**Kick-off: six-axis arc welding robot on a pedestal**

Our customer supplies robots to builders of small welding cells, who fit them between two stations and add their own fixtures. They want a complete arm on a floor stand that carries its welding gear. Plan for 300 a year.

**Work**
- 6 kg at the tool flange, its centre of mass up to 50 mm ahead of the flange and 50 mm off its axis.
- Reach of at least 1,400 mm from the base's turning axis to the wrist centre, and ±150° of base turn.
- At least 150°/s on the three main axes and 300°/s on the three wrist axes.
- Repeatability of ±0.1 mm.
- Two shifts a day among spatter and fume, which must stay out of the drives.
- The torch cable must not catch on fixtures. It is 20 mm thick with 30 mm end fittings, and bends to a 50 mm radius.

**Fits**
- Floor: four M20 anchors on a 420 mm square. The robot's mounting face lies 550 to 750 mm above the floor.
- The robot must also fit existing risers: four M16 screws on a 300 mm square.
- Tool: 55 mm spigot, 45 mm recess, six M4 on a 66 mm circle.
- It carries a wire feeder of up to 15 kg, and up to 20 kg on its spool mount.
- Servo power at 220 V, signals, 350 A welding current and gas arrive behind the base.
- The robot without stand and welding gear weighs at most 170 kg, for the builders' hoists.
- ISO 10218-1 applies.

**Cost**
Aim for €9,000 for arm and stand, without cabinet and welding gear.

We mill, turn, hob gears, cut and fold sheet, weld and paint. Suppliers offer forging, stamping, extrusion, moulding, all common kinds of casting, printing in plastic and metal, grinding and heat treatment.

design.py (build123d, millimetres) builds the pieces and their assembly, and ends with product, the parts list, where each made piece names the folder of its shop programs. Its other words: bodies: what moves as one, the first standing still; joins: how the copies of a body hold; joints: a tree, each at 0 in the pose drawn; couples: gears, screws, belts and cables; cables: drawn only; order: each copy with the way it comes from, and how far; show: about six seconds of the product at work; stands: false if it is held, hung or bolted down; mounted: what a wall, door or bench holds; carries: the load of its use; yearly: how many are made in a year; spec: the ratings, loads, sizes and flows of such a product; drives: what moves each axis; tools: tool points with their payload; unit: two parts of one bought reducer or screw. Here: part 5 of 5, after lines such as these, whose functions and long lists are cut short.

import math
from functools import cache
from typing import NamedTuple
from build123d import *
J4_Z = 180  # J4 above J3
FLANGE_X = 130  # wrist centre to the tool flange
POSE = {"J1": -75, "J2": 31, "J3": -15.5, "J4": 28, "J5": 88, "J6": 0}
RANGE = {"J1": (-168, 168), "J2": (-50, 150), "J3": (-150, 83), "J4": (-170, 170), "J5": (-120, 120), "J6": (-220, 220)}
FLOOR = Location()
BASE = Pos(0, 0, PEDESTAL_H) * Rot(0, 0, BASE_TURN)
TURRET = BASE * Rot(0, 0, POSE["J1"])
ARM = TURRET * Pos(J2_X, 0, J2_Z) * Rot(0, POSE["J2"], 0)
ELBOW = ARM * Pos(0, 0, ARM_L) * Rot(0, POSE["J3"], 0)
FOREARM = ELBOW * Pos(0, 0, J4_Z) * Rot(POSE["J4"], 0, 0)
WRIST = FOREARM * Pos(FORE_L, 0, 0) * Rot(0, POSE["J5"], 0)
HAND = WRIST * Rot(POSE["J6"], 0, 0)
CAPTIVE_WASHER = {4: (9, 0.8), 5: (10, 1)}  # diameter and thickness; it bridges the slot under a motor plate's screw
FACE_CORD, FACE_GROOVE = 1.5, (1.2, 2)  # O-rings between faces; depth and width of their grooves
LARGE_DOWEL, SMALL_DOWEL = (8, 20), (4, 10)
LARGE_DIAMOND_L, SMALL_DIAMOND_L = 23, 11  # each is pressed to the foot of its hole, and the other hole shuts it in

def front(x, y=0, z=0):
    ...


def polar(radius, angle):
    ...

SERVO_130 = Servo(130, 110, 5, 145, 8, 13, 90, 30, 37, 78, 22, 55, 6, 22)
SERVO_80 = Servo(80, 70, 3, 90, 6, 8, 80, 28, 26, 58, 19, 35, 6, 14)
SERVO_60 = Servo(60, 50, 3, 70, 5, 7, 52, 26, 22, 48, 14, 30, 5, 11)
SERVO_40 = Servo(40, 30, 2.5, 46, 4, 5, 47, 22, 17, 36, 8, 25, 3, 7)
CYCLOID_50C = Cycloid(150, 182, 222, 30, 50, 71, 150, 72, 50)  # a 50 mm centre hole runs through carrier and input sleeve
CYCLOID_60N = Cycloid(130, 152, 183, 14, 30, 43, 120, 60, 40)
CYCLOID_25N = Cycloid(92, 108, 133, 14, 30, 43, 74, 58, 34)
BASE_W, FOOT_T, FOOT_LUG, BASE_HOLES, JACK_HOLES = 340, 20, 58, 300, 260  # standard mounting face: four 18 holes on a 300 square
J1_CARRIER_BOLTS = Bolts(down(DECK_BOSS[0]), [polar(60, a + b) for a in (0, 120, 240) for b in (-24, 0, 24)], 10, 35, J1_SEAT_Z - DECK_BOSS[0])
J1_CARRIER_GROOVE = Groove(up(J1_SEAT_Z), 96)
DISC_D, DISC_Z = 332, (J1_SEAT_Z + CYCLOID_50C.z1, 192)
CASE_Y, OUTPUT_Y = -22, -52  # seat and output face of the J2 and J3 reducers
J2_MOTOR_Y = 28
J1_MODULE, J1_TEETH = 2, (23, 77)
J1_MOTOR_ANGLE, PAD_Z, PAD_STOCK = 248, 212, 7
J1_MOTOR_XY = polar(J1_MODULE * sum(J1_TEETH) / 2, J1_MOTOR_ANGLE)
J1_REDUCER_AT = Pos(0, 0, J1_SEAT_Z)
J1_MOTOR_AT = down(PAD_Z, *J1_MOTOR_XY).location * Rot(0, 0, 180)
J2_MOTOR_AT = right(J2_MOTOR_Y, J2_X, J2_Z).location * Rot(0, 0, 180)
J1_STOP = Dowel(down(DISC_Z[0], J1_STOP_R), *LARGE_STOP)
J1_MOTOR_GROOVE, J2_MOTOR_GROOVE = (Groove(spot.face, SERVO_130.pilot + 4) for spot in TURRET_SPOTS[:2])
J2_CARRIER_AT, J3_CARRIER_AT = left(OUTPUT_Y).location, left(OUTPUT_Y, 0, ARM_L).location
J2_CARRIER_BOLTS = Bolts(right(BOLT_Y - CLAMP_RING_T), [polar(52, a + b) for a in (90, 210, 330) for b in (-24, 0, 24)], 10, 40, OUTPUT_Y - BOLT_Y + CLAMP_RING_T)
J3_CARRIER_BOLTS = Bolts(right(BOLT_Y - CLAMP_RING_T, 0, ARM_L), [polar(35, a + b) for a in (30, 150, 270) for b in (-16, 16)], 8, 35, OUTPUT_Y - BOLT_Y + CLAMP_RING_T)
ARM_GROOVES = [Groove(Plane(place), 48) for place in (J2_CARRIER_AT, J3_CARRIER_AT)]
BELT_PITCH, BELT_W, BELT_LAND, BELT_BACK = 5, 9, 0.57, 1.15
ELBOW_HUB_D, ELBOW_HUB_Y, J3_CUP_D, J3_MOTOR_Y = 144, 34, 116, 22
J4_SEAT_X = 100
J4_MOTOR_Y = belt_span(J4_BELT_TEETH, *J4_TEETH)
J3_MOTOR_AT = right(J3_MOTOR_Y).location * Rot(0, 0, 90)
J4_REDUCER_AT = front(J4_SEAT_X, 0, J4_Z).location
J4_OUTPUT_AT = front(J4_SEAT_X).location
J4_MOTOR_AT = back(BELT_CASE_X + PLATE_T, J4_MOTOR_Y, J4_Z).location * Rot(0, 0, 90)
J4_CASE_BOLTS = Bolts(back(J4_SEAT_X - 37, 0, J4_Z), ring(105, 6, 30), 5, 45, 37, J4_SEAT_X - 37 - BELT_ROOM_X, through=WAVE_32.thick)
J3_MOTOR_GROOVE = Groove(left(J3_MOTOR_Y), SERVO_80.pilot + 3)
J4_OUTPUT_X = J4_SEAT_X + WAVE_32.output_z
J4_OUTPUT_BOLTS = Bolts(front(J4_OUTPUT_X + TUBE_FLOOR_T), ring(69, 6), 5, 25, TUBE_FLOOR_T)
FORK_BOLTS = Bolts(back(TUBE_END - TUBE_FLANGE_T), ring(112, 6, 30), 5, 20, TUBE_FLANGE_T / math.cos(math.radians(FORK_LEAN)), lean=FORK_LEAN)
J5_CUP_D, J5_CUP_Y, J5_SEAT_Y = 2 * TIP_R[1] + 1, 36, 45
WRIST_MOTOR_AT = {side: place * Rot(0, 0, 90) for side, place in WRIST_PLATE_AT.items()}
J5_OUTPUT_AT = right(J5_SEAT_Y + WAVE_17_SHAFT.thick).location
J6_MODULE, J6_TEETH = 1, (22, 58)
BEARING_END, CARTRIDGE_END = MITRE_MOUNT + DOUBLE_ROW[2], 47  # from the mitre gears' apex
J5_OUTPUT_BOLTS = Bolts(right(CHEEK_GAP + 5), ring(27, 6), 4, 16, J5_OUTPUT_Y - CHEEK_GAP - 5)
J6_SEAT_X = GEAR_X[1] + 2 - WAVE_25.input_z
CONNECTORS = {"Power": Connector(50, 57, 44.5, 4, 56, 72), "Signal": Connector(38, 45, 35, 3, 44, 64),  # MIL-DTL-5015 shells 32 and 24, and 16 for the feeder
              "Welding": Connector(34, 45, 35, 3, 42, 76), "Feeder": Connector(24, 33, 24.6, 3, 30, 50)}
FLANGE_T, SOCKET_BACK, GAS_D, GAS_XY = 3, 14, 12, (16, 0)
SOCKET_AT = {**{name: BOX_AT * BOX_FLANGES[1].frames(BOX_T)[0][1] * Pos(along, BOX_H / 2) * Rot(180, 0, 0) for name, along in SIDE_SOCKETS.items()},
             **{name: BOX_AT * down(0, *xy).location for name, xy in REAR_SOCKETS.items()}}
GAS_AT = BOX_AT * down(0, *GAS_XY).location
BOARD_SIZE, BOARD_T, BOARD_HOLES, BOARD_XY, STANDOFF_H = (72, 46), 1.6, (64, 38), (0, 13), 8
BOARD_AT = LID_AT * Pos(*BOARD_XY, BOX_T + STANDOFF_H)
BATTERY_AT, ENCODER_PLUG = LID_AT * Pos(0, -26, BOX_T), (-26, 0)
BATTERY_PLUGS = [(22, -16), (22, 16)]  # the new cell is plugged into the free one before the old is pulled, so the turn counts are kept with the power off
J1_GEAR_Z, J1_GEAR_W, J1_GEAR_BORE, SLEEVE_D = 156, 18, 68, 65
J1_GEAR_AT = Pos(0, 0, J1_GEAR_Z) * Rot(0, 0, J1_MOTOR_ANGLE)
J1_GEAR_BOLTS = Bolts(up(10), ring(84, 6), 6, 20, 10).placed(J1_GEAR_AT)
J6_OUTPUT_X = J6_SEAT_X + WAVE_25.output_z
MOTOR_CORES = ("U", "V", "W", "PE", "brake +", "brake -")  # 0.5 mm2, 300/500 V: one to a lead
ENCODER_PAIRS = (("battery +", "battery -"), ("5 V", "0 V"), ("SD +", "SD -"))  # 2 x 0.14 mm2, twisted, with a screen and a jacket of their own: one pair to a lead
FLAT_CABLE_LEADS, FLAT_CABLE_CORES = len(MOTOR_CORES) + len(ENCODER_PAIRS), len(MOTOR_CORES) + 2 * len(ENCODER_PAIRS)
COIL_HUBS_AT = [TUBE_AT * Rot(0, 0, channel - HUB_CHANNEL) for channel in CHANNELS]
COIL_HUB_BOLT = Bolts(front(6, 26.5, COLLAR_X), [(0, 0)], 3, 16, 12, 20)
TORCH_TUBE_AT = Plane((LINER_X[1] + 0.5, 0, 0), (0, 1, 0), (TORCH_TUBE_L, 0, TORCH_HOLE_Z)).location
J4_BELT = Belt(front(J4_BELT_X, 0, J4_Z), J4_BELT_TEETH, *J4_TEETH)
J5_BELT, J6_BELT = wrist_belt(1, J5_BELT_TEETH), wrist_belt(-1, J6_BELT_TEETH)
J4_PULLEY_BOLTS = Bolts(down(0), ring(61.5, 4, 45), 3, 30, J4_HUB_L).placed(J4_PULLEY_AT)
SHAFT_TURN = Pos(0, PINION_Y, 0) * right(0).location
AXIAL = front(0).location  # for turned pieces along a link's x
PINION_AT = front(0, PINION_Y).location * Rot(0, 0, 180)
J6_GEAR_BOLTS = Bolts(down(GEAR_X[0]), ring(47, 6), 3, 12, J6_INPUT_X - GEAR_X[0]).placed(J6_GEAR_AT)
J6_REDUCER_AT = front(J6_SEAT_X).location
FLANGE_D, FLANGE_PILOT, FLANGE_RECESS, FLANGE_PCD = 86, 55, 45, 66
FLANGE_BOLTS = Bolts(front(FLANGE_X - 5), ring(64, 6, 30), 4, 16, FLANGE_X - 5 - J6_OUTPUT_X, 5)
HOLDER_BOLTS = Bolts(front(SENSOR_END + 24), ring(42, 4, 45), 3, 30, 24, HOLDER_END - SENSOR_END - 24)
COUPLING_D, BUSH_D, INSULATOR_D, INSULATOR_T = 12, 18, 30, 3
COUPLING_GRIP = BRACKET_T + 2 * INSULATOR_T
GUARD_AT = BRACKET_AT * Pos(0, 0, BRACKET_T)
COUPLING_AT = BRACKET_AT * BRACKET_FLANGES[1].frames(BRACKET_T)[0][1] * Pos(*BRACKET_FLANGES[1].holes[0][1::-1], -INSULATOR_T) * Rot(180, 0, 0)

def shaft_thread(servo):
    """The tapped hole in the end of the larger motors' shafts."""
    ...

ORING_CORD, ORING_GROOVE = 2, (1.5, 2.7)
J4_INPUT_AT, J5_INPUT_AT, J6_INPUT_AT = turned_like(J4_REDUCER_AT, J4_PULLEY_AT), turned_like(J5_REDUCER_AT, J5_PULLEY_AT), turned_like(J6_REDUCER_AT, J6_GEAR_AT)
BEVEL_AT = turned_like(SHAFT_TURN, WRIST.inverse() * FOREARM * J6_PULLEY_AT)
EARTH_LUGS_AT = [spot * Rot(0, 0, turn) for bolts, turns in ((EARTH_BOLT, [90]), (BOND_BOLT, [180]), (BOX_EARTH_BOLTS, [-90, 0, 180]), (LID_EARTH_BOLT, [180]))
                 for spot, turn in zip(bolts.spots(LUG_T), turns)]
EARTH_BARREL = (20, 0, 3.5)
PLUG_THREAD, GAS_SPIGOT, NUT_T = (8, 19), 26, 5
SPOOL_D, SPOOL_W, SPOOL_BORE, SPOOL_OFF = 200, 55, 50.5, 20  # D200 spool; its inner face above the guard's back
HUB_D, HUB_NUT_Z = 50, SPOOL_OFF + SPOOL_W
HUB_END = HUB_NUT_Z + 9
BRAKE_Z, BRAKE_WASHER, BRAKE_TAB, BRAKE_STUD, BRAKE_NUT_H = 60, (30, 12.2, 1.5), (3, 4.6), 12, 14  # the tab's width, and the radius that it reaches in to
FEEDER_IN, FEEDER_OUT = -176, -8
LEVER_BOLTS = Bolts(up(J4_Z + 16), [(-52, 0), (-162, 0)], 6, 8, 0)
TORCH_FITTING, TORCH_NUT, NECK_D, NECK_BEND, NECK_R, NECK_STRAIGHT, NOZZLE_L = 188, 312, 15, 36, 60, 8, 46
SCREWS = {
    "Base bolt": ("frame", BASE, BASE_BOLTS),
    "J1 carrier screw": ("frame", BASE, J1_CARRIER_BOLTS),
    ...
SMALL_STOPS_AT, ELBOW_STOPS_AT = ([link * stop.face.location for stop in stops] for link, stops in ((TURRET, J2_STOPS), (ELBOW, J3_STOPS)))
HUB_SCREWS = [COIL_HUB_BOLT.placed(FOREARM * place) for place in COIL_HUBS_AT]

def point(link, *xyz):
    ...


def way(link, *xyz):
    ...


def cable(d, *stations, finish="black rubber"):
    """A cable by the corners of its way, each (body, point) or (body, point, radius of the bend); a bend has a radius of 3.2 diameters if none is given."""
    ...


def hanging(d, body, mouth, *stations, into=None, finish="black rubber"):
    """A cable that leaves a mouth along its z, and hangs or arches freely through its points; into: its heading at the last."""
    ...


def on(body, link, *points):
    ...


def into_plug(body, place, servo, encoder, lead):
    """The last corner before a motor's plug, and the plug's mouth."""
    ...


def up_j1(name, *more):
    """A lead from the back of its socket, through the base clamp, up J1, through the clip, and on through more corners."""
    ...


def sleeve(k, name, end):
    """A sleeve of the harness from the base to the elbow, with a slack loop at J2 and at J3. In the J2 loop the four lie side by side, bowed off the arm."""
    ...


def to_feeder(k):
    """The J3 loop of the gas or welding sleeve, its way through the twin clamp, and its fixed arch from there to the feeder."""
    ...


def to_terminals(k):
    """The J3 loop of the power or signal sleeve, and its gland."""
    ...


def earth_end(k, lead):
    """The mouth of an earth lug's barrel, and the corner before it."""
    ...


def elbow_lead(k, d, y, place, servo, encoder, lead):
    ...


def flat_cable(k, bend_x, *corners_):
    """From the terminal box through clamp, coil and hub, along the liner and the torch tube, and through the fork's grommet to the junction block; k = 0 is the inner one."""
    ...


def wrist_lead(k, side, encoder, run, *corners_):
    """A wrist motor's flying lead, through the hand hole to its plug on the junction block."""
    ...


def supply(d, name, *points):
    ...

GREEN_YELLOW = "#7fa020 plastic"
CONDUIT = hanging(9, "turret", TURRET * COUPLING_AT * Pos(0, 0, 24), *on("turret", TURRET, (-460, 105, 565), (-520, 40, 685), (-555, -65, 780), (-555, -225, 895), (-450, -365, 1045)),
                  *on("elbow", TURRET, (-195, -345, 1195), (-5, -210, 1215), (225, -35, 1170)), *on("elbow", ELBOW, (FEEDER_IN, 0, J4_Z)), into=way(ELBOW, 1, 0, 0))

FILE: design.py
# Supply, all from the cabinet, whose two-channel stop circuit cuts the drives, the brakes and the arc:
#   220 V three-phase from six servo drives, by the power plug: J1 and J2 30 A peak on 2.5 mm2, J3 17 A on 1.5 mm2, J4 5 A, J5 and J6 3 A on 0.5 mm2
#   24 V 3.5 A from the brake relays, a pair in each motor's power lead: 0.9 A for J1 and J2, 0.5 A for J3, 0.3 A for J4 to J6
#   5 V 1 A and six serial lines, by the signal plug, to the encoders; 3.6 V from the battery board keeps their turn counts
#   J5 and J6 each have one flat cable, 2.5 x 25, of twelve cores from the terminal box to the junction block: U, V, W, PE and the brake's two on 0.5 mm2,
#   and three screened pairs of 0.14 mm2 for the encoder's 5 V 0.17 A, serial line and battery; the screens run on to the signal plug's shell
#   350 A welding current at 60 % duty on 70 mm2, by the welding plug and a lead of its own, to the feeder
#   shielding gas in an 8 mm hose from the gas coupling, and the feeder's 24 V 4 A and the sensor's pair in a 5 mm lead from the feeder plug, side by side in a 14 mm sleeve
#   the torch cable carries current, gas, wire and the collision sensor's 24 V contact, which lies in the stop circuit
#   earth: a core in each motor's lead, and a lead of its own, 6 mm2, to the screw on the base; the box is bonded to the power socket's earth pole, to the base and to its lid
#   the cabinet fuses each rail, and the board fuses its cell
# The cores, hose and contacts inside each lead and plug are not drawn
CABLES = [
    supply(18, "Power", (-232, 223, 672), (-262, 220, 590), (-252, 218, 300), (-228, 245, 160), (-170, 320, 40), (-90, 430, 10)),
    supply(12, "Signal", (-225, 293, 680), (-270, 290, 600), (-285, 280, 450), (-310, 270, 290), (-355, 280, 90), (-420, 350, 14), (-470, 470, 7)),
    supply(17, "Welding", (54, 460, 674), (20, 488, 595), (-80, 450, 400), (-120, 430, 200), (-110, 460, 56), (-50, 560, 10)),
    supply(8, "Feeder", (-30, 410, 684), (-50, 426, 630), (-125, 415, 400), (-145, 405, 200), (-135, 440, 46), (-75, 560, 5)),
    hanging(8, "frame", BASE * GAS_AT * Pos(0, 0, GAS_SPIGOT), *on("frame", FLOOR, (12, 395, 682), (-10, 418, 620), (-105, 410, 400), (-130, 405, 200), (-122, 436, 46), (-65, 540, 5))),
    hanging(5, "frame", BASE * EARTH_LUGS_AT[0] * front(*EARTH_BARREL).location, *on("frame", FLOOR, (188, 104, 670), (192, 160, 655), (172, 204, 600), (150, 215, 300), (120, 270, 50), (20, 440, 3)), finish=GREEN_YELLOW),
    cable(5, *earth_end(2, 12), *on("frame", BASE, (-241, -57, 31)), *on("frame", BASE * SOCKET_AT["Power"], (-15, -11, -SOCKET_BACK - 6), (-15, -11, -SOCKET_BACK)), finish=GREEN_YELLOW),
    cable(5, *earth_end(3, 31), *on("frame", BASE, (-175, 7, 19)), *earth_end(1, 17)[::-1], finish=GREEN_YELLOW),
    cable(5, *earth_end(4, 31), *on("frame", BASE, (-304, 95, 13), (-221, 80, 12), (-212, 65, 45), (-313, 98, 62)), *earth_end(5, 26)[::-1], finish=GREEN_YELLOW),
    cable(5, *on("frame", BASE * SOCKET_AT["Feeder"], (0, 0, -SOCKET_BACK), (0, 0, -40)), *on("frame", BASE * GAS_AT, (0, 0, -80), (0, 0, -100))),
    # The board's lead has 150 mm of slack, so that the lid lifts clear with board and cell
    cable(4, *on("frame", BASE * BOARD_AT, (*ENCODER_PLUG, 8), (*ENCODER_PLUG, 22), (50, 0, 16), (50, 40, 12), (-33, 50, 18)), *on("frame", BASE * SOCKET_AT["Signal"], (0, 11, -30), (0, 11, -SOCKET_BACK))),
    cable(2, *on("frame", BASE * BATTERY_AT, (20, 0, 18), (20, 0, 28)), *on("frame", BASE * BOARD_AT, (*BATTERY_PLUGS[0], 18.4), (*BATTERY_PLUGS[0], 8))),
    up_j1("J1 power", *into_plug("turret", TURRET * J1_MOTOR_AT, SERVO_130, False, 33)),
    up_j1("J1 encoder", *into_plug("turret", TURRET * J1_MOTOR_AT, SERVO_130, True, 36)),
    up_j1("J2 power", *into_plug("turret", TURRET * J2_MOTOR_AT, SERVO_130, False, 26)),
    up_j1("J2 encoder", *into_plug("turret", TURRET * J2_MOTOR_AT, SERVO_130, True, 18)),
    *(sleeve(k, name, to_feeder(k)) for k, name in enumerate(("gas", "welding"))),
    *(sleeve(k + 2, name, to_terminals(k)) for k, name in enumerate(("power", "signals"))),
    elbow_lead(4, 7, 104, J3_MOTOR_AT, SERVO_80, False, 33),
    elbow_lead(5, 5, 140, J3_MOTOR_AT, SERVO_80, True, 40),
    elbow_lead(1, 6, J4_MOTOR_Y - 22, J4_MOTOR_AT, SERVO_60, False, 25),
    elbow_lead(0, 5, J4_MOTOR_Y - 8, J4_MOTOR_AT, SERVO_60, True, 32),
    flat_cable(0, 434, (437, 42, 24), (461, 40, 25), (459, 61, 22)), flat_cable(1, 427, (432, 47, 28), (459, 49, 36), (459, 61, 29)),
    wrist_lead(0, -1, True, (6, 31)), wrist_lead(1, -1, False, (35, 22)),
    wrist_lead(2, 1, True, (14, 16), (499, 20, 45), (475, 48, 32)), wrist_lead(3, 1, False, (20, 20), (497, 36, 42), (480, 48, 29)),
    # The torch cable, 20 mm, is 24 mm longer than the straight way: it bows out between the beams, and keeps a radius of 60 mm and more over all of J5
    cable(20, *on("elbow", ELBOW, (FEEDER_OUT, 0, J4_Z)), *on("forearm", FOREARM, (600, 0, -4)), *on("wrist", WRIST, (-88, 0, 0)), *on("hand", HAND, (TORCH_FITTING, 0, 0))),
    CONDUIT, {**CONDUIT, "d": 14, "through": CONDUIT["through"][-2:]},  # with its bend guard at the feeder
    cable(1.2, *on("turret", TURRET * GUARD_AT, (*polar(SPOOL_D / 2 - 5, 130), SPOOL_OFF + SPOOL_W / 2)), *on("turret", TURRET * COUPLING_AT, (0, 0, -40), (0, 0, -COUPLING_GRIP - 8)), finish="copper"),
]

# ---------------------------------------------------------------- product
RED, BLACK = "#e5482d paint", "#1c1c20 paint"
STANDARDS = {"cap": "ISO4762", "button": "ISO7380", "flat": "ISO10642", "set": "ISO4026"}


def made(name, material, finish, **more):
    return {name: {"folder": name.lower().replace(" ", "_"), "material": material, "finish": finish, **more}}


def bought(unit, **parts):
    """The pieces of one unit: name=(material, finish, grams, its threads)."""
    return {name.replace("_", " "): {"bought": unit, "material": material, "finish": finish, "grams": grams, **({"threads": more[0]} if more else {})} for name, (material, finish, grams, *more) in parts.items()}


def thread(male, d, pitch, z0, z1):
    return {"male": male, "d": d, "pitch": pitch, "from": (0, 0, z0), "to": (0, 0, z1)}


def motor(name, unit, servo, grams):
    shares = {"stator": (0.58, "black paint"), "brake": (0.15, "black paint"), "encoder": (0.04, "#2c2c30 plastic"), "rotor": (0.23, "bright steel")}
    tapped = {"threads": shaft_thread(servo).threads()} if servo.square > 60 else {}
    return {f"{name} {part}": {"bought": f"AC servo motor {unit}, 220 V, with 24 V spring brake, 23-bit absolute encoder and plugs", "material": "steel", "finish": finish, "grams": round(grams * share), **(tapped if part == "rotor" else {})}
            for part, (share, finish) in shares.items()}


def reducer(axis, unit, names, grams, threads):
    return {f"{axis} reducer {name}": {"bought": unit, "material": "alloy steel", "finish": "blackened steel" if k == 0 else "bright steel", "grams": grams[k], **({"threads": threads[k]} if threads[k] else {})} for k, name in enumerate(names)}


def bearing(name, unit, grams):
    return {f"{name} {ring} ring": {"bought": unit, "material": "bearing steel", "finish": "ground steel", "grams": round(grams * share, 1)} for ring, share in (("outer", 0.7), ("inner", 0.3))}


def soft(name, unit, grams, **more):
    return {name: {"bought": unit, "material": "rubber", "finish": "black rubber", "grams": grams, **more}}


def screw(bolts):
    if bolts.head in STANDARDS:
        return {"bought": f"{STANDARDS[bolts.head]} M{bolts.d}x{bolts.length}", "finish": "blackened steel" if bolts.head == "set" else "zinc steel"}
    if bolts.head == "washer":
        across, thick = CAPTIVE_WASHER[bolts.d]
        return {"bought": f"hex socket cap screw M{bolts.d} x {bolts.length} with captive washer {across} x {thick}", "material": "steel", "finish": "zinc steel", "grams": {4: 2.7, 5: 4.8}[bolts.d],
                "threads": [thread(True, bolts.d, bolts.pitch, 0, thick - bolts.length)]}
    unit, material, finish, grams = {"plug": ("taper plug DIN 906 M8 x 1", "steel", "zinc steel", 2.6), "standoff": ("threaded standoff M3 x 8, male and female", "brass", "brass", 1.3)}[bolts.head]
    inside = [thread(False, bolts.d, bolts.pitch, STANDOFF_H, 2)] if bolts.head == "standoff" else []
    return {"bought": unit, "material": material, "finish": finish, "grams": grams, "threads": [thread(True, bolts.d, bolts.pitch, 0, -bolts.length), *inside]}


def connector(name, kind, material, finish, grams):
    barrel = CONNECTORS[name].barrel
    return {f"{name} {half}": {"bought": f"keyed circular {unit}, {kind}", "material": material, "finish": finish, "grams": weight, "threads": [thread(half == "socket", barrel, 1.5, *PLUG_THREAD)]}
            for half, unit, weight in (("socket", "flange socket with gasket", grams[0]), ("plug", "cable plug with cable clamp", grams[1]))}


CYCLOID_PARTS, WAVE_PARTS = ("case", "carrier", "input"), ("housing", "output", "input")
FEEDER = "four-roll wire feeder, 24 V 80 W, 1.5 to 20 m/min, on an insulating foot"
TORCH = "robot MIG torch 350 A, air cooled, with an insulated shank and a 36 degree neck"
HUB = "spool hub on a spindle with keyway, for a D200 spool"
WIRE = "welding wire 1.2 mm, 5 kg on a D200 spool"

# Screws are of grade 12.9 and set with thread adhesive. A356 is heat treated to T6, and the wrist's joint faces get liquid sealant; these steps are left out
# The castings' cut edges run out on their cast skin, and are broken 0.4 by hand before painting, as are those of foot plate and spool bracket
PIECES = {
    **made("Foot plate", "mild steel S235", BLACK), **made("Leg", "mild steel S235", BLACK), **made("Rail", "mild steel S235", BLACK), **made("Top plate", "mild steel S235", BLACK),
    **made("Base", "cast iron", BLACK), **made("Connector box", "steel DC01", BLACK), **made("Battery board", "FR4", "green plastic"), **made("J1 tube", "steel C45", "blackened steel"),
    **made("Turret", "ductile iron", RED), **made("J1 gear", "alloy steel 42CrMo4", "bright steel"), **made("J1 pinion", "case-hardening steel 16MnCr5", "bright steel"),
    **made("Lower arm", "aluminium A356", RED), **made("Shoulder cap", "aluminium 5052-H32", RED), **made("Elbow cap", "aluminium 5052-H32", RED),
    **made("Elbow housing", "aluminium A356", RED), **made("Belt cover", "aluminium 5052-H32", RED), **made("J4 motor plate", "aluminium 5052-H32", RED),
    **made("J4 motor pulley", "aluminium 6061-T6", "aluminium"), **made("J4 pulley", "aluminium 6061-T6", "aluminium"), **made("J4 pipe", "steel C45", "blackened steel"),
    **made("Forearm tube", "aluminium A356", RED), **made("Forearm fork", "aluminium A356", RED), **made("Left cover", "aluminium A356", RED), **made("Right cover", "aluminium A356", RED),
    **made("Left gasket", "rubber NBR", "black rubber"), **made("Right gasket", "rubber NBR", "black rubber"),
    **made("Wrist motor plate", "aluminium 5052-H32", "aluminium"), **made("Wrist pulley", "aluminium 6061-T6", "aluminium"),
    **made("Wrist body", "aluminium A356", RED), **made("J6 housing", "aluminium 6061-T6", RED), **made("Bearing seat", "steel C45", "bright steel"), **made("Bearing spacer", "steel C45", "bright steel"),
    **made("Bevel shaft", "alloy steel 42CrMo4", "bright steel"), **made("Pinion shaft", "alloy steel 42CrMo4", "ground steel"), **made("J6 gear", "alloy steel 42CrMo4", "ground steel"),
    **made("Tool flange", "steel C45", "blackened steel"), **made("Wrist tube", "steel C45", "blackened steel"), **made("Torch holder", "aluminium 6061-T6", "aluminium"),
    **made("Feeder plate", "mild steel S235", BLACK), **made("Spool bracket", "structural steel S355", BLACK), **made("Spool guard", "PETG", "#dcdce0 plastic"), **made("Belt gasket", "rubber NBR", "black rubber"),
    **made("Box floor", "steel DC01", BLACK), **made("Box top", "steel DC01", BLACK), **made("Battery lid", "steel DC01", BLACK),
    **made("Box gasket", "foam", "black rubber"), **made("Lid gasket", "foam", "black rubber"),
    **made("Large stop pin", "alloy steel 42CrMo4", "blackened steel"), **made("Small stop pin", "alloy steel 42CrMo4", "blackened steel"),
    **made("J2 clamp ring", "steel C45", "blackened steel"), **made("J3 clamp ring", "steel C45", "blackened steel"), **made("Inner spacer", "steel C45", "bright steel"),
    **made("Pipe liner", "PA12", "black plastic"), **made("Cable chamber", "PA12", "black plastic"), **made("Cable guide", "PA12", "black plastic"), **made("Brake spring", "spring steel", "bright steel"),
    **made("Coil hub", "PA12", "black plastic"), **made("Coil clamp", "PA12", "black plastic"), **made("Torch tube", "PA6", "black plastic"), **made("Elbow stop pin", "alloy steel 42CrMo4", "blackened steel"),
    **made("J1 liner", "PA12", "black plastic"), **made("Base clamp", "PA12", "black plastic"), **made("Wear plate", "acetal (POM)", "black plastic"), **made("Clip bracket", "steel DC01", BLACK),
    **motor("Large motor", "130 flange, 1.8 kW, 6.9 N m, 3500 rpm, shaft oil seal", SERVO_130, 8200), **motor("J3 motor", "80 flange, 1 kW, 3.2 N m, 4500 rpm, shaft oil seal", SERVO_80, 3400),
    **motor("J4 motor", "60 flange, 200 W, 0.64 N m, 5000 rpm", SERVO_60, 1250), **motor("Wrist motor", "40 flange, 100 W, 0.32 N m, 6000 rpm", SERVO_40, 600),
    **reducer("J1", "hollow cycloidal reducer, size 50C, bore 50, 32.54 to 1, 490 N m", CYCLOID_PARTS, (5400, 8000, 1200), (None, J1_CARRIER_BOLTS.within(J1_REDUCER_AT).threads(), J1_GEAR_BOLTS.within(J1_GEAR_AT).threads())),
    **reducer("J2", "cycloidal reducer with input gear, size 60N, 121 to 1, 600 N m", CYCLOID_PARTS, (2900, 5700, 300), (None, J2_CARRIER_BOLTS.within(J2_CARRIER_AT).threads(), None)),
    **reducer("J3", "cycloidal reducer with input gear, size 25N, 108 to 1, 245 N m", CYCLOID_PARTS, (1400, 2200, 200), (None, J3_CARRIER_BOLTS.within(J3_CARRIER_AT).threads(), None)),
    **reducer("J4", "large-bore strain wave reducer with tapped flange, size 32, bore 55, 50 to 1, 43 N m", WAVE_PARTS, (1500, 330, 270),
              (J4_CASE_BOLTS.within(J4_REDUCER_AT).threads(), J4_OUTPUT_BOLTS.within(J4_OUTPUT_AT).threads(), J4_PULLEY_BOLTS.within(J4_INPUT_AT).threads())),
    **reducer("J5", "strain wave reducer with input shaft, size 17, 80 to 1, 22 N m", WAVE_PARTS, (460, 210, 30), (None, J5_OUTPUT_BOLTS.within(J5_OUTPUT_AT).threads(), None)),
    **reducer("J6", "large-bore strain wave reducer, size 25, bore 41, 30 to 1, 18 N m", WAVE_PARTS, (830, 280, 200), (None, FLANGE_BOLTS.within(J6_REDUCER_AT).threads(), J6_GEAR_BOLTS.within(J6_INPUT_AT).threads())),
    **bearing("Centre bearing", "deep-groove ball bearing 6813, 65 x 85 x 10", 125), **bearing("Support bearing", "sealed ball bearing 6810-2RS, 50 x 65 x 7", 52),
    **bearing("Double-row bearing", "double-row angular-contact bearing 30/8-2RS, 8 x 22 x 11", 20), **bearing("Pinion bearing", "ball bearing 628-2RS, 8 x 24 x 8", 17),
    **bearing("J4 bearing", "sealed ball bearing 6819-2RS, 95 x 120 x 13", 300),
    **soft("J1 seal", "lip seal 48 x 72 x 8, NBR", 28), **soft("Pipe seal", "lip seal 54 x 65 x 6, NBR", 11), **soft("Wrist seal", "lip seal 40 x 50 x 4, NBR", 6),
    **soft("Large stop sleeve", "polyurethane spring 32 x 14 x 24, 90 Shore A", 18), **soft("Small stop sleeve", "polyurethane spring 32 x 16 x 22, 90 Shore A", 16),
    **soft("End cap", "sealing end cap 36 x 4, NBR on steel", 8), **soft("Elbow grommet", "push-in cable grommet for a 28 mm hole, NBR", 2),
    **soft("Elbow stop sleeve", "polyurethane spring 32 x 13 x 22, 90 Shore A", 18), **soft("Fork grommet", f"multi-hole sealing grommet 40 x 20 x 10 for {2 * len(MOTOR_CORES)} single cores and {2 * len(ENCODER_PAIRS)} screened pairs of 2.5 mm, NBR", 8),
    **{f"{axis} O-ring": {"bought": f"ORING {unit.body - 2 * ORING_GROOVE[0]:g}x{ORING_CORD}", "finish": "black rubber"} for axis, unit in (("J1", CYCLOID_50C), ("J2", CYCLOID_60N), ("J3", CYCLOID_25N))},
    **{f"{name} O-ring": {"bought": f"ORING {groove.d}x{FACE_CORD}", "finish": "black rubber"}
       for name, groove in (("Base", J1_CARRIER_GROOVE), ("Large motor", J1_MOTOR_GROOVE), ("Arm", ARM_GROOVES[0]), ("J3 motor", J3_MOTOR_GROOVE))},
    **{name: item for axis, belt in (("J4", J4_BELT), ("J5", J5_BELT), ("J6", J6_BELT))
       for name, item in soft(f"{axis} belt", f"timing belt round-tooth 5 mm, 9 wide, endless, {belt.teeth * BELT_PITCH} long, {belt.teeth} teeth", round(belt.teeth * 0.18), flexible=True).items()},
    **bought("mitre gear, module 1, 20 teeth, bore 6 with cross hole, hardened teeth, driving", Driving_mitre_gear=("alloy steel", "blackened steel", 16)),
    **bought("mitre gear, module 1, 20 teeth, bore 6 with cross hole, hardened teeth, driven", Driven_mitre_gear=("alloy steel", "blackened steel", 16)),
    "Circlip": {"bought": "bore circlip DIN 472 22 x 1, groove 23 x 1.1", "material": "spring steel", "finish": "blackened steel", "grams": 1.1, "flexible": True},
    **bought("parallel key DIN 6885 A 3 x 3 x 8", Key=("steel", "bright steel", 0.5)),
    **bought("spring pin ISO 8752 2 x 14", Spring_pin=("spring steel", "blackened steel", 0.2)),
    **bought("shaft end washer 8.4 x 30 x 3", End_washer=("steel", "blackened steel", 15)),
    "Large dowel": {"bought": "ISO2338 {}x{}".format(*LARGE_DOWEL), "finish": "ground steel"},
    **bought(f"diamond locating pin {LARGE_DOWEL[0]} x {LARGE_DIAMOND_L}, straight, hardened and ground, shank p6, head g6", Large_diamond_pin=("alloy steel", "ground steel", 7.3)),
    **bought(f"diamond locating pin {SMALL_DOWEL[0]} x {SMALL_DIAMOND_L}, straight, hardened and ground, shank p6, head g6", Small_diamond_pin=("alloy steel", "ground steel", 0.9)),
    "Base washer": {"bought": "ISO7089 M16", "finish": "zinc steel"},
    **bought("half of a split cable clamp for 14, 17, 14 and 10 mm", Harness_clamp=("PA6-GF30", "black plastic", 21)),
    **bought("half of a split cable clamp for 14 and 17 mm", Twin_clamp=("PA6-GF30", "black plastic", 17)),
    **bought("P-clip 38 mm, band 15 wide, rubber-lined steel, M6", Bundle_clip=("steel", "black rubber", 30)),
    **bought("blank self-adhesive type plate 54 x 60 x 0.5", Type_plate=("aluminium", "aluminium", 4.4)),
    "Cable tie": {"bought": "cable tie 3.6 x 200, nylon, 180 N", "material": "pa66", "finish": "black plastic", "grams": 0.96, "flexible": True},
    "Coil hub screw": screw(COIL_HUB_BOLT), "Small nut": {"bought": "ISO4032 M3", "finish": "zinc steel"},
    **bought("terminal box 84 x 48 x 24 with two glands, eight keyed 6-pole plug-in terminals and a screen bar", Terminal_box=("PA6", "black plastic", 140)),
    **bought(f"junction block 22 x 62 x 22 for two flat cables of {FLAT_CABLE_CORES} cores, with four keyed 6-pole plugs and a screen bar, 250 V 3 A", Wrist_junction=("PA6", "black plastic", 35)),
    **connector("Power", "shell 32, 6 poles of 30 A and 29 of 13 A, 500 V", "aluminium", "#c8cacc paint", (150, 230)), **connector("Signal", "shell 24, 28 poles, shielded", "aluminium", "#c8cacc paint", (80, 130)),
    **connector("Welding", "one insulated pole, 400 A, for 70 mm2", "brass", "black plastic", (190, 260)), **connector("Feeder", "shell 16, 7 poles of 13 A", "aluminium", "#c8cacc paint", (30, 55)),
    **bought("bulkhead gas coupling M12 x 1 for an 8 mm hose", Gas_coupling=("brass", "brass", 35, [thread(True, GAS_D, 1, 0, -SOCKET_BACK)])),
    **bought("crimped ring terminal M5, 6 mm2, with a serrated face", Earth_lug=("copper", "nickel", 2)),
    **bought("lithium cell 3.6 V 2.4 Ah in a holder, with lead and plug", Encoder_battery=("PP", "black plastic", 28)),
    **bought(FEEDER, Wire_feeder=("aluminium", "aluminium", 2830, LEVER_BOLTS.threads())),
    **bought("pressure knob with spring and stud M6", Feeder_lever=("PA6", "black plastic", 20, [thread(True, 6, 1, 0, -LEVER_BOLTS.length)])),
    **bought("torch collision sensor, 24 V contact, hollow", Collision_sensor=("aluminium", "aluminium", 520, HOLDER_BOLTS.within(AXIAL).threads())),
    **bought(TORCH, Torch_body=("brass", "#a8a29c paint", 600), Torch_neck=("copper", "#3a3230 paint", 90), Gas_nozzle=("copper", "#5a4034 paint", 70)),
    **bought(HUB, Spool_spindle=("steel", "zinc steel", 560, [thread(True, BRAKE_STUD, 1.75, HUB_END - 10, HUB_END + BRAKE_NUT_H + 3)]), Spool_hub=("PA6", "black plastic", 110, [thread(True, HUB_D, 2, HUB_NUT_Z, HUB_END)])),
    **bought("ring nut M50 x 2", Spool_nut=("PA6", "black plastic", 13, [thread(False, HUB_D, 2, HUB_NUT_Z, HUB_NUT_Z + 8)])),
    **bought("spacer sleeve 6.6 x 10 x 3", Guard_spacer=("steel", "zinc steel", 1)),
    **bought("spacer sleeve 5.5 x 10 x 2", Box_spacer=("steel", "zinc steel", 0.9)), **bought("spacer sleeve 4.5 x 8 x 2", Lid_spacer=("steel", "zinc steel", 0.5)),
    **bought("compression limiter 6.4 x 8 x 28, hardened", Clamp_sleeve=("steel", "zinc steel", 4)),
    **bought("tab washer 12 x 30 x 1.5 with inner tab", Brake_washer=("steel", "zinc steel", 7)),
    **bought("self-locking flange nut DIN 6926 M12", Brake_nut=("steel", "zinc steel", 22, [thread(False, BRAKE_STUD, 1.75, HUB_END, HUB_END + BRAKE_NUT_H)])),
    **bought(WIRE, Spool=("PS", "#34363f plastic", 250), Wire_coil=("steel", "copper", 5000)),
    **bought("wire conduit coupling M12", Conduit_coupling=("brass", "black plastic", 35, [thread(True, COUPLING_D, 1, 0, -COUPLING_GRIP - 8)])),
    **bought("insulating shoulder bush for M12, 18 x 6, collar 30 x 3", Insulating_bush=("PA6", "white plastic", 3)),
    **bought("insulating washer for M12, 30 x 3", Insulating_washer=("PA6", "white plastic", 2)),
    **bought("panel nut M12 x 1", Panel_nut=("brass", "nickel", 4, [thread(False, GAS_D, 1, 0, -NUT_T)])),
    **{name: screw(bolts) for name, (_, _, bolts) in SCREWS.items()},
}


def copies(text):
    """Names of copies from "Leg*4, Turret, Wrist pulley-2"."""
    out = []
    for name in text.split(", "):
        name, _, count = name.partition("*")
        count = len(SCREWS[name][2].at) if name in SCREWS else int(count or 1)
        out += [name] if name[0] == "@" or name.rpartition("-")[2].isdigit() else [f"{name}-{k + 1}" for k in range(count)]
    return out


def motor_parts(name, k=1, parts=("stator", "brake", "encoder")):
    return ", ".join(f"{name} {part}-{k}" for part in parts)


def whole_motor(name, k=1):
    return motor_parts(name, k, ("stator", "brake", "encoder", "rotor"))


BODIES = {
    "frame": "Foot plate",
    "turret": f"Turret, J1 reducer case, J1 O-ring, Centre bearing outer ring, J1 seal, {motor_parts('Large motor')}, {motor_parts('Large motor', 2)}, J2 reducer case, J2 O-ring, Harness clamp-1, Harness clamp-2, "
              "Large motor O-ring*2, Spool bracket, Spool guard, Guard spacer*3, Spool spindle, Brake washer, Brake spring, Brake nut, Conduit coupling, Insulating bush, Insulating washer, Panel nut-2, "
              "Large stop pin, Large stop sleeve, Small stop pin*2, Small stop sleeve*2, Clip bracket, Bundle clip, Type plate",
    "lower arm": "Lower arm, J2 reducer carrier, J3 reducer carrier, J2 clamp ring, J3 clamp ring, Shoulder cap, Elbow cap, Harness clamp-3, Harness clamp-4, Harness clamp-5, Harness clamp-6, Arm O-ring*2, Large diamond pin-2, Large diamond pin-3",
    "elbow": f"Elbow housing, J3 reducer case, J3 O-ring, {motor_parts('J3 motor')}, {motor_parts('J4 motor')}, J4 motor plate, J4 belt, J4 reducer housing, J4 bearing outer ring, Belt gasket, Belt cover, Pipe seal, Terminal box, "
             "Feeder plate, Wire feeder, Feeder lever*2, Elbow grommet, J3 motor O-ring, Cable chamber, Coil clamp, Small nut-3, Small nut-4, Twin clamp*2, Elbow stop pin*2, Elbow stop sleeve*2",
    "forearm": f"Forearm tube, Forearm fork, J4 reducer output, J4 pipe, Left gasket, Right gasket, Left cover, Right cover, Wrist motor plate*2, {motor_parts('Wrist motor')}, {motor_parts('Wrist motor', 2)}, "
               "J5 belt, J6 belt, J5 reducer housing, Support bearing outer ring, Small diamond pin-1, Small diamond pin-3, J4 bearing inner ring, Pipe liner, Wrist junction, "
               "Coil hub*2, Coil hub screw*2, Small nut*2, Torch tube, Cable tie*2, Fork grommet",
    "wrist": "Wrist body, J5 reducer output, Support bearing inner ring, End cap, Bearing seat, Double-row bearing outer ring*2, Circlip, Bearing spacer, Pinion bearing outer ring, Wrist seal, J6 housing, J6 reducer housing, "
             "Cable guide, Small diamond pin-4",
    "hand": "Tool flange, J6 reducer output, Wrist tube, Collision sensor, Torch holder, Torch body, Torch neck, Gas nozzle, Small diamond pin-2, Small diamond pin-5",
    "J1 input": "J1 reducer input, J1 gear, Centre bearing inner ring",
    "J1 rotor": "Large motor rotor-1, J1 pinion, End washer",
    "J2 rotor": "Large motor rotor-2, J2 reducer input",
    "J3 rotor": "J3 motor rotor, J3 reducer input",
    "J4 input": "J4 reducer input, J4 pulley",
    "J4 rotor": "J4 motor rotor, J4 motor pulley",
    "J5 input": "J5 reducer input, Wrist pulley-3",
    "J5 rotor": "Wrist motor rotor-1, Wrist pulley-1",
    "J6 input": "J6 reducer input, J6 gear",
    "J6 pinion": "Pinion shaft, Driven mitre gear, Double-row bearing inner ring-2, Inner spacer, Pinion bearing inner ring, Spring pin-2",
    "bevel shaft": "Bevel shaft, Driving mitre gear, Key, Wrist pulley-4, Double-row bearing inner ring-1, Spring pin-1",
    "J6 rotor": "Wrist motor rotor-2, Wrist pulley-2",
    "spool": "Spool hub, Spool, Wire coil, Spool nut",
}
X, Y, Z, REAR, RIGHT, BELOW = (1, 0, 0), (0, 1, 0), (0, 0, 1), (-1, 0, 0), (0, -1, 0), (0, 0, -1)


def hinge(name, parent, child, link, axis, at=(0, 0, 0), **more):
    travel = {"range": [end - POSE[name] for end in RANGE[name]]} if name in RANGE else {}
    return {"name": name, "type": "hinge", "on": parent, "moves": child, "at": tuple(point(link, *at)), "axis": way(link, *axis), **travel, **more}


def put(text, link=FLOOR, side=Z, travel=0, **more):
    return {"put": copies(text), **({"from": way(link, *side), "travel": travel} if travel else {}), **more}


def drive_in(*names):
    return [put(name, SCREWS[name][1] * SCREWS[name][2].seat.location, Z, SCREWS[name][2].length + SCREWS[name][2].sink + 4) for name in names]


def group(name, *steps_):
    return {"group": name, "steps": [step for item in steps_ for step in (item if isinstance(item, list) else [item])]}


def joined(kind, *pairs):
    return [[a, b, kind] for first, second in pairs for a in copies(first) for b in copies(second)]


def fit_stop(size, k, place, sleeve_from=Z):
    return [group(f"{size} stop {k}", put(f"{size} stop pin-{k}"), put(f"{size} stop sleeve-{k}", place, sleeve_from, 55)), put(f"@{size} stop {k}", place, Z, 45)]


def wrist_drive(axis, k, side):
    out = (0, side, 0)
    return [group(f"{axis} drive", put(f"Wrist motor plate-{k}"), put(whole_motor("Wrist motor", k), FOREARM, (0, -side, 0), 40), drive_in(f"{axis} motor screw"),
                  put(f"Wrist pulley-{k}", FOREARM, out, 20), drive_in(f"{axis} motor set screw")),
            put(f"@{axis} drive", FOREARM, out, 130), *drive_in(f"{axis} plate screw"), put(f"{axis} belt", in_place="wound")]


ORDER = group(
    "robot",
    group("pedestal", put("Foot plate"), put("Leg*4", travel=50), put("Rail-1, Rail-2, Rail-3, Rail-4", travel=620), put("Rail-5, Rail-6, Rail-7, Rail-8", travel=100), put("Top plate", travel=30)),
    put("@pedestal"), put("Large dowel, Large diamond pin-4", travel=20), put("Wear plate", travel=20), drive_in("Wear plate screw"),
    group("J1 gearing", put("J1 reducer case, J1 reducer carrier, J1 reducer input"), put("J1 O-ring", in_place="opened"), put("J1 gear", travel=50), drive_in("J1 gear screw"),
          put("Centre bearing outer ring, Centre bearing inner ring", travel=20)),
    group("turret", put("Turret"), put("J1 seal", TURRET, BELOW, 110), put("@J1 gearing", TURRET, BELOW, 90), drive_in("J1 case screw"), fit_stop("Large", 1, TURRET * J1_STOP.face.location),
          put("Type plate", TURRET, Y, 10)),
    group("base", put("Base"), put("J1 tube", BASE, BELOW, 220), put("Large diamond pin-1", travel=60), put("Earth lug", travel=15), drive_in("Earth screw"),
          put("Base O-ring", travel=160), put("@turret", travel=160), drive_in("J1 carrier screw", "J1 drain plug"), put("J1 liner", BASE, BELOW, 220),
          put("Earth lug-2", BASE, BELOW, 50), drive_in("Bond screw"), put("Base clamp-1", BASE, BELOW, 50), put("Base clamp-2", BASE, BELOW, 40), put("Clamp sleeve*3", BASE, BELOW, 50), drive_in("Base clamp screw"),
          group("bundle clip", put("Clip bracket"), put("Bundle clip", TURRET, X, 15), drive_in("Clip screw")), put("@bundle clip", travel=160), drive_in("Clip bracket screw")),
    put("@base", travel=50), put("Base washer*4", travel=20), drive_in("Base bolt"),
    group("J1 drive", put(whole_motor("Large motor")), put("J1 pinion", TURRET, BELOW, 60), put("End washer", TURRET, BELOW, 10), drive_in("J1 end screw")),
    put("Large motor O-ring-1", travel=20), put("@J1 drive", travel=80), drive_in("J1 motor screw", "J1 filler plug"),
    group("J2 gearing", put("J2 reducer case, J2 reducer carrier, J2 reducer input"), put("J2 O-ring", in_place="opened")),
    put("@J2 gearing", TURRET, RIGHT, 60), drive_in("J2 case screw", "J2 filler plug"), put("Large motor O-ring-2", TURRET, Y, 35), put(whole_motor("Large motor", 2), TURRET, Y, 90), drive_in("J2 motor screw", "J2 end screw"),
    *(fit_stop("Small", k, SMALL_STOPS_AT[k - 1], BELOW) for k in (1, 2)),
    group("lower arm", put("Lower arm"), put("Large diamond pin-2, Large diamond pin-3, Arm O-ring*2", ARM, Y, 25)), put("@lower arm", ARM, RIGHT, 40), put("J2 clamp ring", ARM, RIGHT, 55), drive_in("J2 carrier screw"),
    group("J3 gearing", put("J3 reducer case, J3 reducer carrier, J3 reducer input"), put("J3 O-ring", in_place="opened")),
    group("elbow", put("Elbow housing"), put("@J3 gearing", ELBOW, RIGHT, 60), drive_in("J3 case screw", "J3 filler plug"), put("J3 motor O-ring", ELBOW, Y, 40), put(whole_motor("J3 motor"), ELBOW, Y, 60), drive_in("J3 motor screw", "J3 end screw"),
          *(fit_stop("Elbow", k, ELBOW_STOPS_AT[k - 1]) for k in (1, 2)),
          put("J4 reducer housing, J4 reducer output, J4 reducer input", ELBOW, X, 110), drive_in("J4 case screw"), put("J4 pulley", ELBOW, REAR, 45), drive_in("J4 pulley screw"),
          group("J4 drive", put("J4 motor plate"), put(whole_motor("J4 motor"), ELBOW, X, 40), drive_in("J4 motor screw"), put("J4 motor pulley", ELBOW, REAR, 25), drive_in("J4 set screw")),
          put("@J4 drive", ELBOW, X, 40), drive_in("J4 plate screw"), put("J4 belt", in_place="wound"), put("Terminal box", ELBOW, RIGHT, 20), drive_in("Terminal box screw"), put("Elbow grommet", ELBOW, Y, 14)),
    put("@elbow", ARM, Y, 40), put("J3 clamp ring", ARM, RIGHT, 55), drive_in("J3 carrier screw", "Arm drain plug"), put("Shoulder cap, Elbow cap", ARM, RIGHT, 20), drive_in("Shoulder cap screw", "Elbow cap screw"),
    group("forearm tube", put("Forearm tube"), put("J4 bearing outer ring, J4 bearing inner ring", FOREARM, REAR, 55), put("J4 pipe", FOREARM, REAR, 30), put("Pipe liner", FOREARM, X, 410),
          put("Small diamond pin-1", FOREARM, X, 15), put("Small diamond pin-3", FOREARM, REAR, 15)),
    put("@forearm tube", FOREARM, X, 175), drive_in("J4 output screw"),
    group("belt cover", put("Belt cover"), put("Pipe seal", ELBOW, REAR, 12)), put("Belt gasket", ELBOW, REAR, 40), put("@belt cover", ELBOW, REAR, 40), drive_in("Belt cover screw"),
    group("torch tube", put("Torch tube"), put("Cable tie*2", in_place="tied")), put("@torch tube", FOREARM * TORCH_TUBE_AT, Z, 270),
    [put(f"Coil hub-{k + 1}", FOREARM * place, X, 30) for k, place in enumerate(COIL_HUBS_AT)],
    *([put(f"Small nut-{k + 1}", bolts.seat.location, BELOW, 22), put(f"Coil hub screw-{k + 1}", bolts.seat.location, Z, 36)] for k, bolts in enumerate(HUB_SCREWS)),
    put("Cable chamber", ELBOW, REAR, 45), drive_in("Chamber screw"), put("Coil clamp", ELBOW, Y, 15), put("Small nut-3, Small nut-4", ELBOW, RIGHT, 8), drive_in("Coil clamp screw"),
    group("fork", put("Forearm fork"), put("Fork grommet", FOREARM, REAR, 20)),
    put("@fork", FOREARM, X, 20), [put(f"Fork screw-{k + 1}", FOREARM * spot, Z, FORK_BOLTS.length + 4) for k, spot in enumerate(FORK_BOLTS.spots())],
    group("pinion cartridge", put("Pinion shaft"), put("Pinion bearing outer ring, Pinion bearing inner ring", WRIST, REAR, 45), put("Inner spacer, Bearing spacer", WRIST, REAR, 35),
          put("Double-row bearing outer ring-2, Double-row bearing inner ring-2", WRIST, REAR, 30), put("Driven mitre gear", WRIST, REAR, 20), put("Spring pin-2", WRIST * PINION_AT, X, 18)),
    group("J5 gearing", put("J5 reducer housing, J5 reducer output, J5 reducer input"), put("Small diamond pin-4", FOREARM, RIGHT, 15)),
    put("Wrist body", WRIST, X, 90), put("@J5 gearing", FOREARM, Y, 60), drive_in("J5 case screw"),
    put("J5 output screw", WRIST, RIGHT, 120), put("End cap", WRIST, RIGHT, 70), put("@pinion cartridge", WRIST, X, 60), drive_in("Cartridge set screw"),
    put("Support bearing outer ring, Support bearing inner ring", FOREARM, RIGHT, 20),
    group("bevel drive", put("Bearing seat"), put("Double-row bearing outer ring-1, Double-row bearing inner ring-1", WRIST, Y, 25), put("Circlip-1", WRIST, Y, 12),
          put("Bevel shaft", WRIST, RIGHT, 30), put("Driving mitre gear", WRIST, Y, 20), put("Spring pin-1", WRIST * BEVEL_AT, X, 30), put("Key", WRIST * BEVEL_AT, X, 6)),
    put("@bevel drive", WRIST, RIGHT, 40), drive_in("Seat screw"),
    put("Cable guide", WRIST, X, 35), put("Wrist seal", WRIST, X, 20), put("J6 housing", WRIST, X, 15), drive_in("J6 housing screw"),
    group("J6 gearing", put("J6 reducer housing, J6 reducer output, J6 reducer input"), put("J6 gear", WRIST, REAR, 12), drive_in("J6 gear screw")),
    put("@J6 gearing", WRIST, X, 55), drive_in("J6 case screw"),
    group("flange", put("Tool flange"), put("Wrist tube", HAND, REAR, 25), put("Small diamond pin-2", HAND, X, 15), put("Small diamond pin-5", HAND, REAR, 20)), put("@flange", HAND, X, 85), drive_in("Flange screw"),
    put("Wrist pulley-3", FOREARM, Y, 20), drive_in("J5 input set screw"), put("Wrist pulley-4", FOREARM, RIGHT, 20), drive_in("Bevel pulley set screw"),
    wrist_drive("J6", 2, -1), wrist_drive("J5", 1, 1), put("Wrist junction", FOREARM, Y, 30), drive_in("Junction screw"),
    put("Left gasket", FOREARM, Y, 20), put("Left cover", FOREARM, Y, 25), drive_in("Left cover screw"), put("Right gasket", FOREARM, RIGHT, 20), put("Right cover", FOREARM, RIGHT, 25), drive_in("Right cover screw"),
    put("Harness clamp-1, Harness clamp-3, Harness clamp-5", TURRET, RIGHT, 20), put("Harness clamp-2, Harness clamp-4, Harness clamp-6", TURRET, RIGHT, 20),
    put("Twin clamp-1", ELBOW, RIGHT, 20), put("Twin clamp-2", ELBOW, RIGHT, 20), drive_in("Post clamp screw", "Arm clamp screw", "Twin clamp screw"),
    group("connector box", put("Connector box"), put("Box floor", BASE, BELOW, 10), put("Box top", travel=10),
          *([put(f"{name} socket", BASE * place, Z, 20), *drive_in(f"{name} socket screw")] for name, place in SOCKET_AT.items()), put("Gas coupling", BASE, REAR, 20), put("Panel nut-1", BASE, X, 16),
          put("Earth lug-3, Earth lug-4, Earth lug-5", travel=90), put("Box earth screw", travel=90)),
    put("Box gasket", BASE, REAR, 15), put("Box spacer*4", BASE, REAR, 10), put("@connector box", BASE, REAR, 30), drive_in("Box screw"),
    group("battery lid", put("Battery lid"), drive_in("Standoff"), put("Battery board", BASE, BELOW, 15), drive_in("Board screw"), put("Encoder battery", BASE, BELOW, 15), drive_in("Battery screw"),
          put("Earth lug-6", BASE, BELOW, 25), drive_in("Lid earth screw")),
    put("Lid gasket", travel=10), put("Lid spacer*4", travel=10), put("@battery lid", travel=30), drive_in("Lid screw"), [put(f"{name} plug", BASE * place, Z, 20) for name, place in SOCKET_AT.items()],
    put("Feeder plate", ELBOW, REAR, 130), drive_in("Feeder plate screw"), put("Wire feeder", path=[way(ELBOW, -5, 0, 0), way(ELBOW, 0, 0, 40)]), drive_in("Feeder screw"), put("Feeder lever*2", ELBOW, Z, 30),
    put("Spool bracket", path=[way(TURRET, 0, 0, 12), way(TURRET, 0, 120, 0)]), drive_in("Bracket screw"),
    put("Insulating bush", TURRET * COUPLING_AT, Z, 14), put("Conduit coupling", TURRET * COUPLING_AT, Z, 26), put("Insulating washer", TURRET * COUPLING_AT, BELOW, 14), put("Panel nut-2", TURRET * COUPLING_AT, BELOW, 14),
    put("Spool guard", TURRET, Y, 80), put("Guard spacer*3", TURRET, Y, 25), put("Spool spindle, Spool hub", TURRET, Y, 40), drive_in("Spindle screw"),
    put("Brake washer", TURRET, Y, 45), put("Brake spring", TURRET, Y, 45), put("Brake nut", TURRET, Y, 20),
    put("Spool, Wire coil", TURRET, Y, 80), put("Spool nut", TURRET, Y, 25),
    put("Collision sensor", HAND, X, 20), drive_in("Sensor screw"), put("Torch holder", HAND, X, 15), put("Holder screw", HAND, X, 90), put("Torch body, Torch neck, Gas nozzle", HAND, X, 75), drive_in("Torch set screw"),
)["steps"]

product = {
    "name": "Six-axis arc welding robot",
    "yearly": 300,
    "pieces": PIECES,
    "bodies": {body: copies(text) + [copy for name, (carrier, _, _) in SCREWS.items() if carrier == body for copy in copies(name)] for body, text in BODIES.items()},
    "joins": [
        *joined("weld", ("Leg*4", "Foot plate"), ("Leg*4", "Top plate")),  # MAG fillet welds
        *joined("weld", *((f"Rail-{k + 1}", f"Leg-{(k + 1 + j) % 4 + 1}") for k in range(8) for j in (0, 1))),
        *joined("weld", ("Box floor, Box top", "Connector box")),  # sealing fillet welds
        # Seals, end cap, grommet, spring pins and dowels are sold oversize for their seats, and are drawn at the seats' sizes
        *joined("press", ("J1 tube", "Base"), ("Large diamond pin-1", "Base"), ("Large diamond pin-2, Large diamond pin-3", "Lower arm"), ("Large dowel, Large diamond pin-4", "Top plate"),
                ("Small diamond pin-1, Small diamond pin-3", "Forearm tube"), ("Small diamond pin-2, Small diamond pin-5", "Tool flange"), ("Small diamond pin-4", "J5 reducer output"),
                ("Spring pin-1", "Bevel shaft, Driving mitre gear"), ("Spring pin-2", "Pinion shaft, Driven mitre gear"),
                ("J1 seal", "Turret"), ("Pipe seal", "Belt cover"), ("Wrist seal", "Wrist body"), ("End cap", "Wrist body"), ("Elbow grommet", "Elbow housing"),
                ("J4 bearing inner ring", "Forearm tube"), ("Centre bearing inner ring", "J1 reducer input"), ("Support bearing outer ring", "Forearm fork"),
                ("Double-row bearing inner ring-1", "Bevel shaft"), ("Double-row bearing inner ring-2", "Pinion shaft"), ("Pinion bearing inner ring", "Pinion shaft")),
        # Retaining compound; the support bearing sets where it lies on its seat, in line with the J5 reducer's spigot.
        *joined("glue", ("J4 pipe", "Forearm tube"), ("Pipe liner", "J4 pipe"), ("Wrist tube", "Tool flange"), ("Support bearing inner ring", "Bearing seat"),
                ("Large stop pin, Small stop pin*2", "Turret"), ("Elbow stop pin*2", "Elbow housing")),
        *joined("glue", ("J1 liner", "J1 tube"), ("Torch tube", "Forearm fork"),  # polyurethane adhesive
                ("Large stop sleeve", "Large stop pin"), ("Elbow stop sleeve-1", "Elbow stop pin-1"), ("Elbow stop sleeve-2", "Elbow stop pin-2")),
        *joined("glue", ("Type plate", "Turret")), *joined("tie", ("Cable tie*2", "Torch tube")),
    ],

    "joints": [  # the ranges are the controller's; the stop sleeves of J1 to J3 meet their lugs 1 to 5 degrees beyond them
        hinge("J1", "frame", "turret", BASE, Z, (0, 0, DISC_Z[0])),
        hinge("J2", "turret", "lower arm", ARM, Y, (0, CASE_Y, 0)),
        hinge("J3", "lower arm", "elbow", ELBOW, Y, (0, CASE_Y, 0)),
        hinge("J4", "elbow", "forearm", FOREARM, X, (J4_OUTPUT_X, 0, 0)),
        hinge("J5", "forearm", "wrist", WRIST, Y),
        hinge("J6", "wrist", "hand", HAND, X, (J6_OUTPUT_X, 0, 0)),
        hinge("J1 input", "turret", "J1 input", TURRET, Z, (0, 0, J1_GEAR_Z)),
        hinge("J1 rotor", "turret", "J1 rotor", TURRET, Z, (*J1_MOTOR_XY, PAD_Z)),
        hinge("J2 rotor", "turret", "J2 rotor", ARM, Y, (0, J2_MOTOR_Y, 0)),
        hinge("J3 rotor", "elbow", "J3 rotor", ELBOW, Y, (0, J3_MOTOR_Y, 0)),
        hinge("J4 input", "elbow", "J4 input", ELBOW, X, (J4_SEAT_X, 0, J4_Z)),
        hinge("J4 rotor", "elbow", "J4 rotor", ELBOW * J4_MOTOR_AT, BELOW),
        hinge("J5 input", "forearm", "J5 input", WRIST, Y, (0, J5_SEAT_Y, 0)),
        hinge("J5 rotor", "forearm", "J5 rotor", FOREARM * WRIST_MOTOR_AT[1], Z),
        hinge("J6 input", "wrist", "J6 input", WRIST, X, (J6_SEAT_X, 0, 0)),
        hinge("J6 pinion", "wrist", "J6 pinion", WRIST * PINION_AT, Z, (0, 0, BEARING_END)),
        hinge("bevel shaft", "wrist", "bevel shaft", WRIST * SHAFT_TURN, Z, (0, 0, BEARING_END)),
        hinge("J6 rotor", "forearm", "J6 rotor", FOREARM * WRIST_MOTOR_AT[-1], Z),
        hinge("spool", "turret", "spool", TURRET * GUARD_AT, Z, (0, 0, SPOOL_OFF), holds_by=["Spool hub-1", "Brake washer-1"]),
    ],
    "couples": [
        {"follows": "J1 input", "drive": "J1", "ratio": -32.54, "between": ["J1 reducer input-1", "J1 reducer carrier-1"], "unit": True},
        {"follows": "J1 rotor", "drive": "J1 input", "ratio": -J1_TEETH[1] / J1_TEETH[0], "between": ["J1 pinion-1", "J1 gear-1"]},
        {"follows": "J2 rotor", "drive": "J2", "ratio": 121, "between": ["J2 reducer input-1", "J2 reducer carrier-1"], "unit": True},
        {"follows": "J3 rotor", "drive": "J3", "ratio": -108, "between": ["J3 reducer input-1", "J3 reducer carrier-1"], "unit": True},
        {"follows": "J4 input", "drive": "J4", "ratio": -50, "between": ["J4 reducer input-1", "J4 reducer output-1"], "unit": True},
        {"follows": "J4 rotor", "drive": "J4 input", "between": ["J4 motor pulley-1", "J4 pulley-1"], "belt": "J4 belt-1"},
        {"follows": "J5 input", "drive": "J5", "ratio": -80, "between": ["J5 reducer input-1", "J5 reducer output-1"], "unit": True},
        {"follows": "J5 rotor", "drive": "J5 input", "between": ["Wrist pulley-1", "Wrist pulley-3"], "belt": "J5 belt-1"},
        {"follows": "J6 input", "drive": "J6", "ratio": -30, "between": ["J6 reducer input-1", "J6 reducer output-1"], "unit": True},
        {"follows": "J6 pinion", "drive": "J6 input", "ratio": -J6_TEETH[1] / J6_TEETH[0], "between": ["Pinion shaft-1", "J6 gear-1"]},
        {"follows": "bevel shaft", "drive": "J6 pinion", "ratio": -1, "between": ["Driving mitre gear-1", "Driven mitre gear-1"]},
        {"follows": "J6 rotor", "drive": "bevel shaft", "between": ["Wrist pulley-2", "Wrist pulley-4"], "belt": "J6 belt-1"},
    ],
    # Rated: the lesser of the reducer's rating and motor torque x ratio x efficiency (0.75 cycloidal, 0.7 strain wave).
    "drives": [
        {"joint": "J1", "by": ["Large motor stator-1", "Large motor rotor-1"], "rated": 490, "peak": 1225, "speed": 190, "brake": True},
        {"joint": "J2", "by": ["Large motor stator-2", "Large motor rotor-2"], "rated": 600, "peak": 1500, "speed": 170, "brake": True},
        {"joint": "J3", "by": ["J3 motor stator-1", "J3 motor rotor-1"], "rated": 245, "peak": 612, "speed": 220, "brake": True},
        {"joint": "J4", "by": ["J4 motor stator-1", "J4 motor rotor-1"], "rated": 35, "peak": 98, "speed": 330, "brake": True},
        {"joint": "J5", "by": ["Wrist motor stator-1", "Wrist motor rotor-1"], "rated": 17, "peak": 43, "speed": 360, "brake": True},
        {"joint": "J6", "by": ["Wrist motor stator-2", "Wrist motor rotor-2"], "rated": 16, "peak": 34, "speed": 430, "brake": True, "with": "J5"},
    ],
    "tools": [{"on": "Tool flange-1", "at": tuple(point(HAND, FLANGE_X, 0, 0)), "payload_kg": 6}],
    "cables": CABLES,
    "order": ORDER,
    "show": [
        {"move": {"J1": -12, "J2": 8, "J3": -6, "J4": -28, "J5": -22, "J6": -110}, "seconds": 1.2},
        {"move": {"J1": 14, "J2": 14, "J3": -14, "J4": -34, "J5": -20, "J6": -80, "spool": 200}, "seconds": 2, "steady": True},
        {"move": {"J1": 75, "J2": -32, "J3": -12, "J4": -28, "J5": 12, "J6": 20}, "seconds": 1.2},
        {"move": {"J1": 160, "J2": -8, "J3": 24, "J4": -58, "J5": -36, "J6": 120}, "seconds": 1.2},
        {"move": {"J1": 0, "J2": 0, "J3": 0, "J4": 0, "J5": 0, "J6": 0}, "seconds": 1.6},
    ],
    "stands": False,
    "mounted": ["Foot plate-1"],
    "carries": [{"on": ["Feeder plate-1"], "newtons": 150}, {"on": ["Spool spindle-1"], "newtons": 200}],
    "spec": {"grams": 252000, "volts": 220, "mates": [["Base-1", f"holes {BASE_HOLES}"], ["Tool flange-1", f"PCD {FLANGE_PCD}"]]},
}
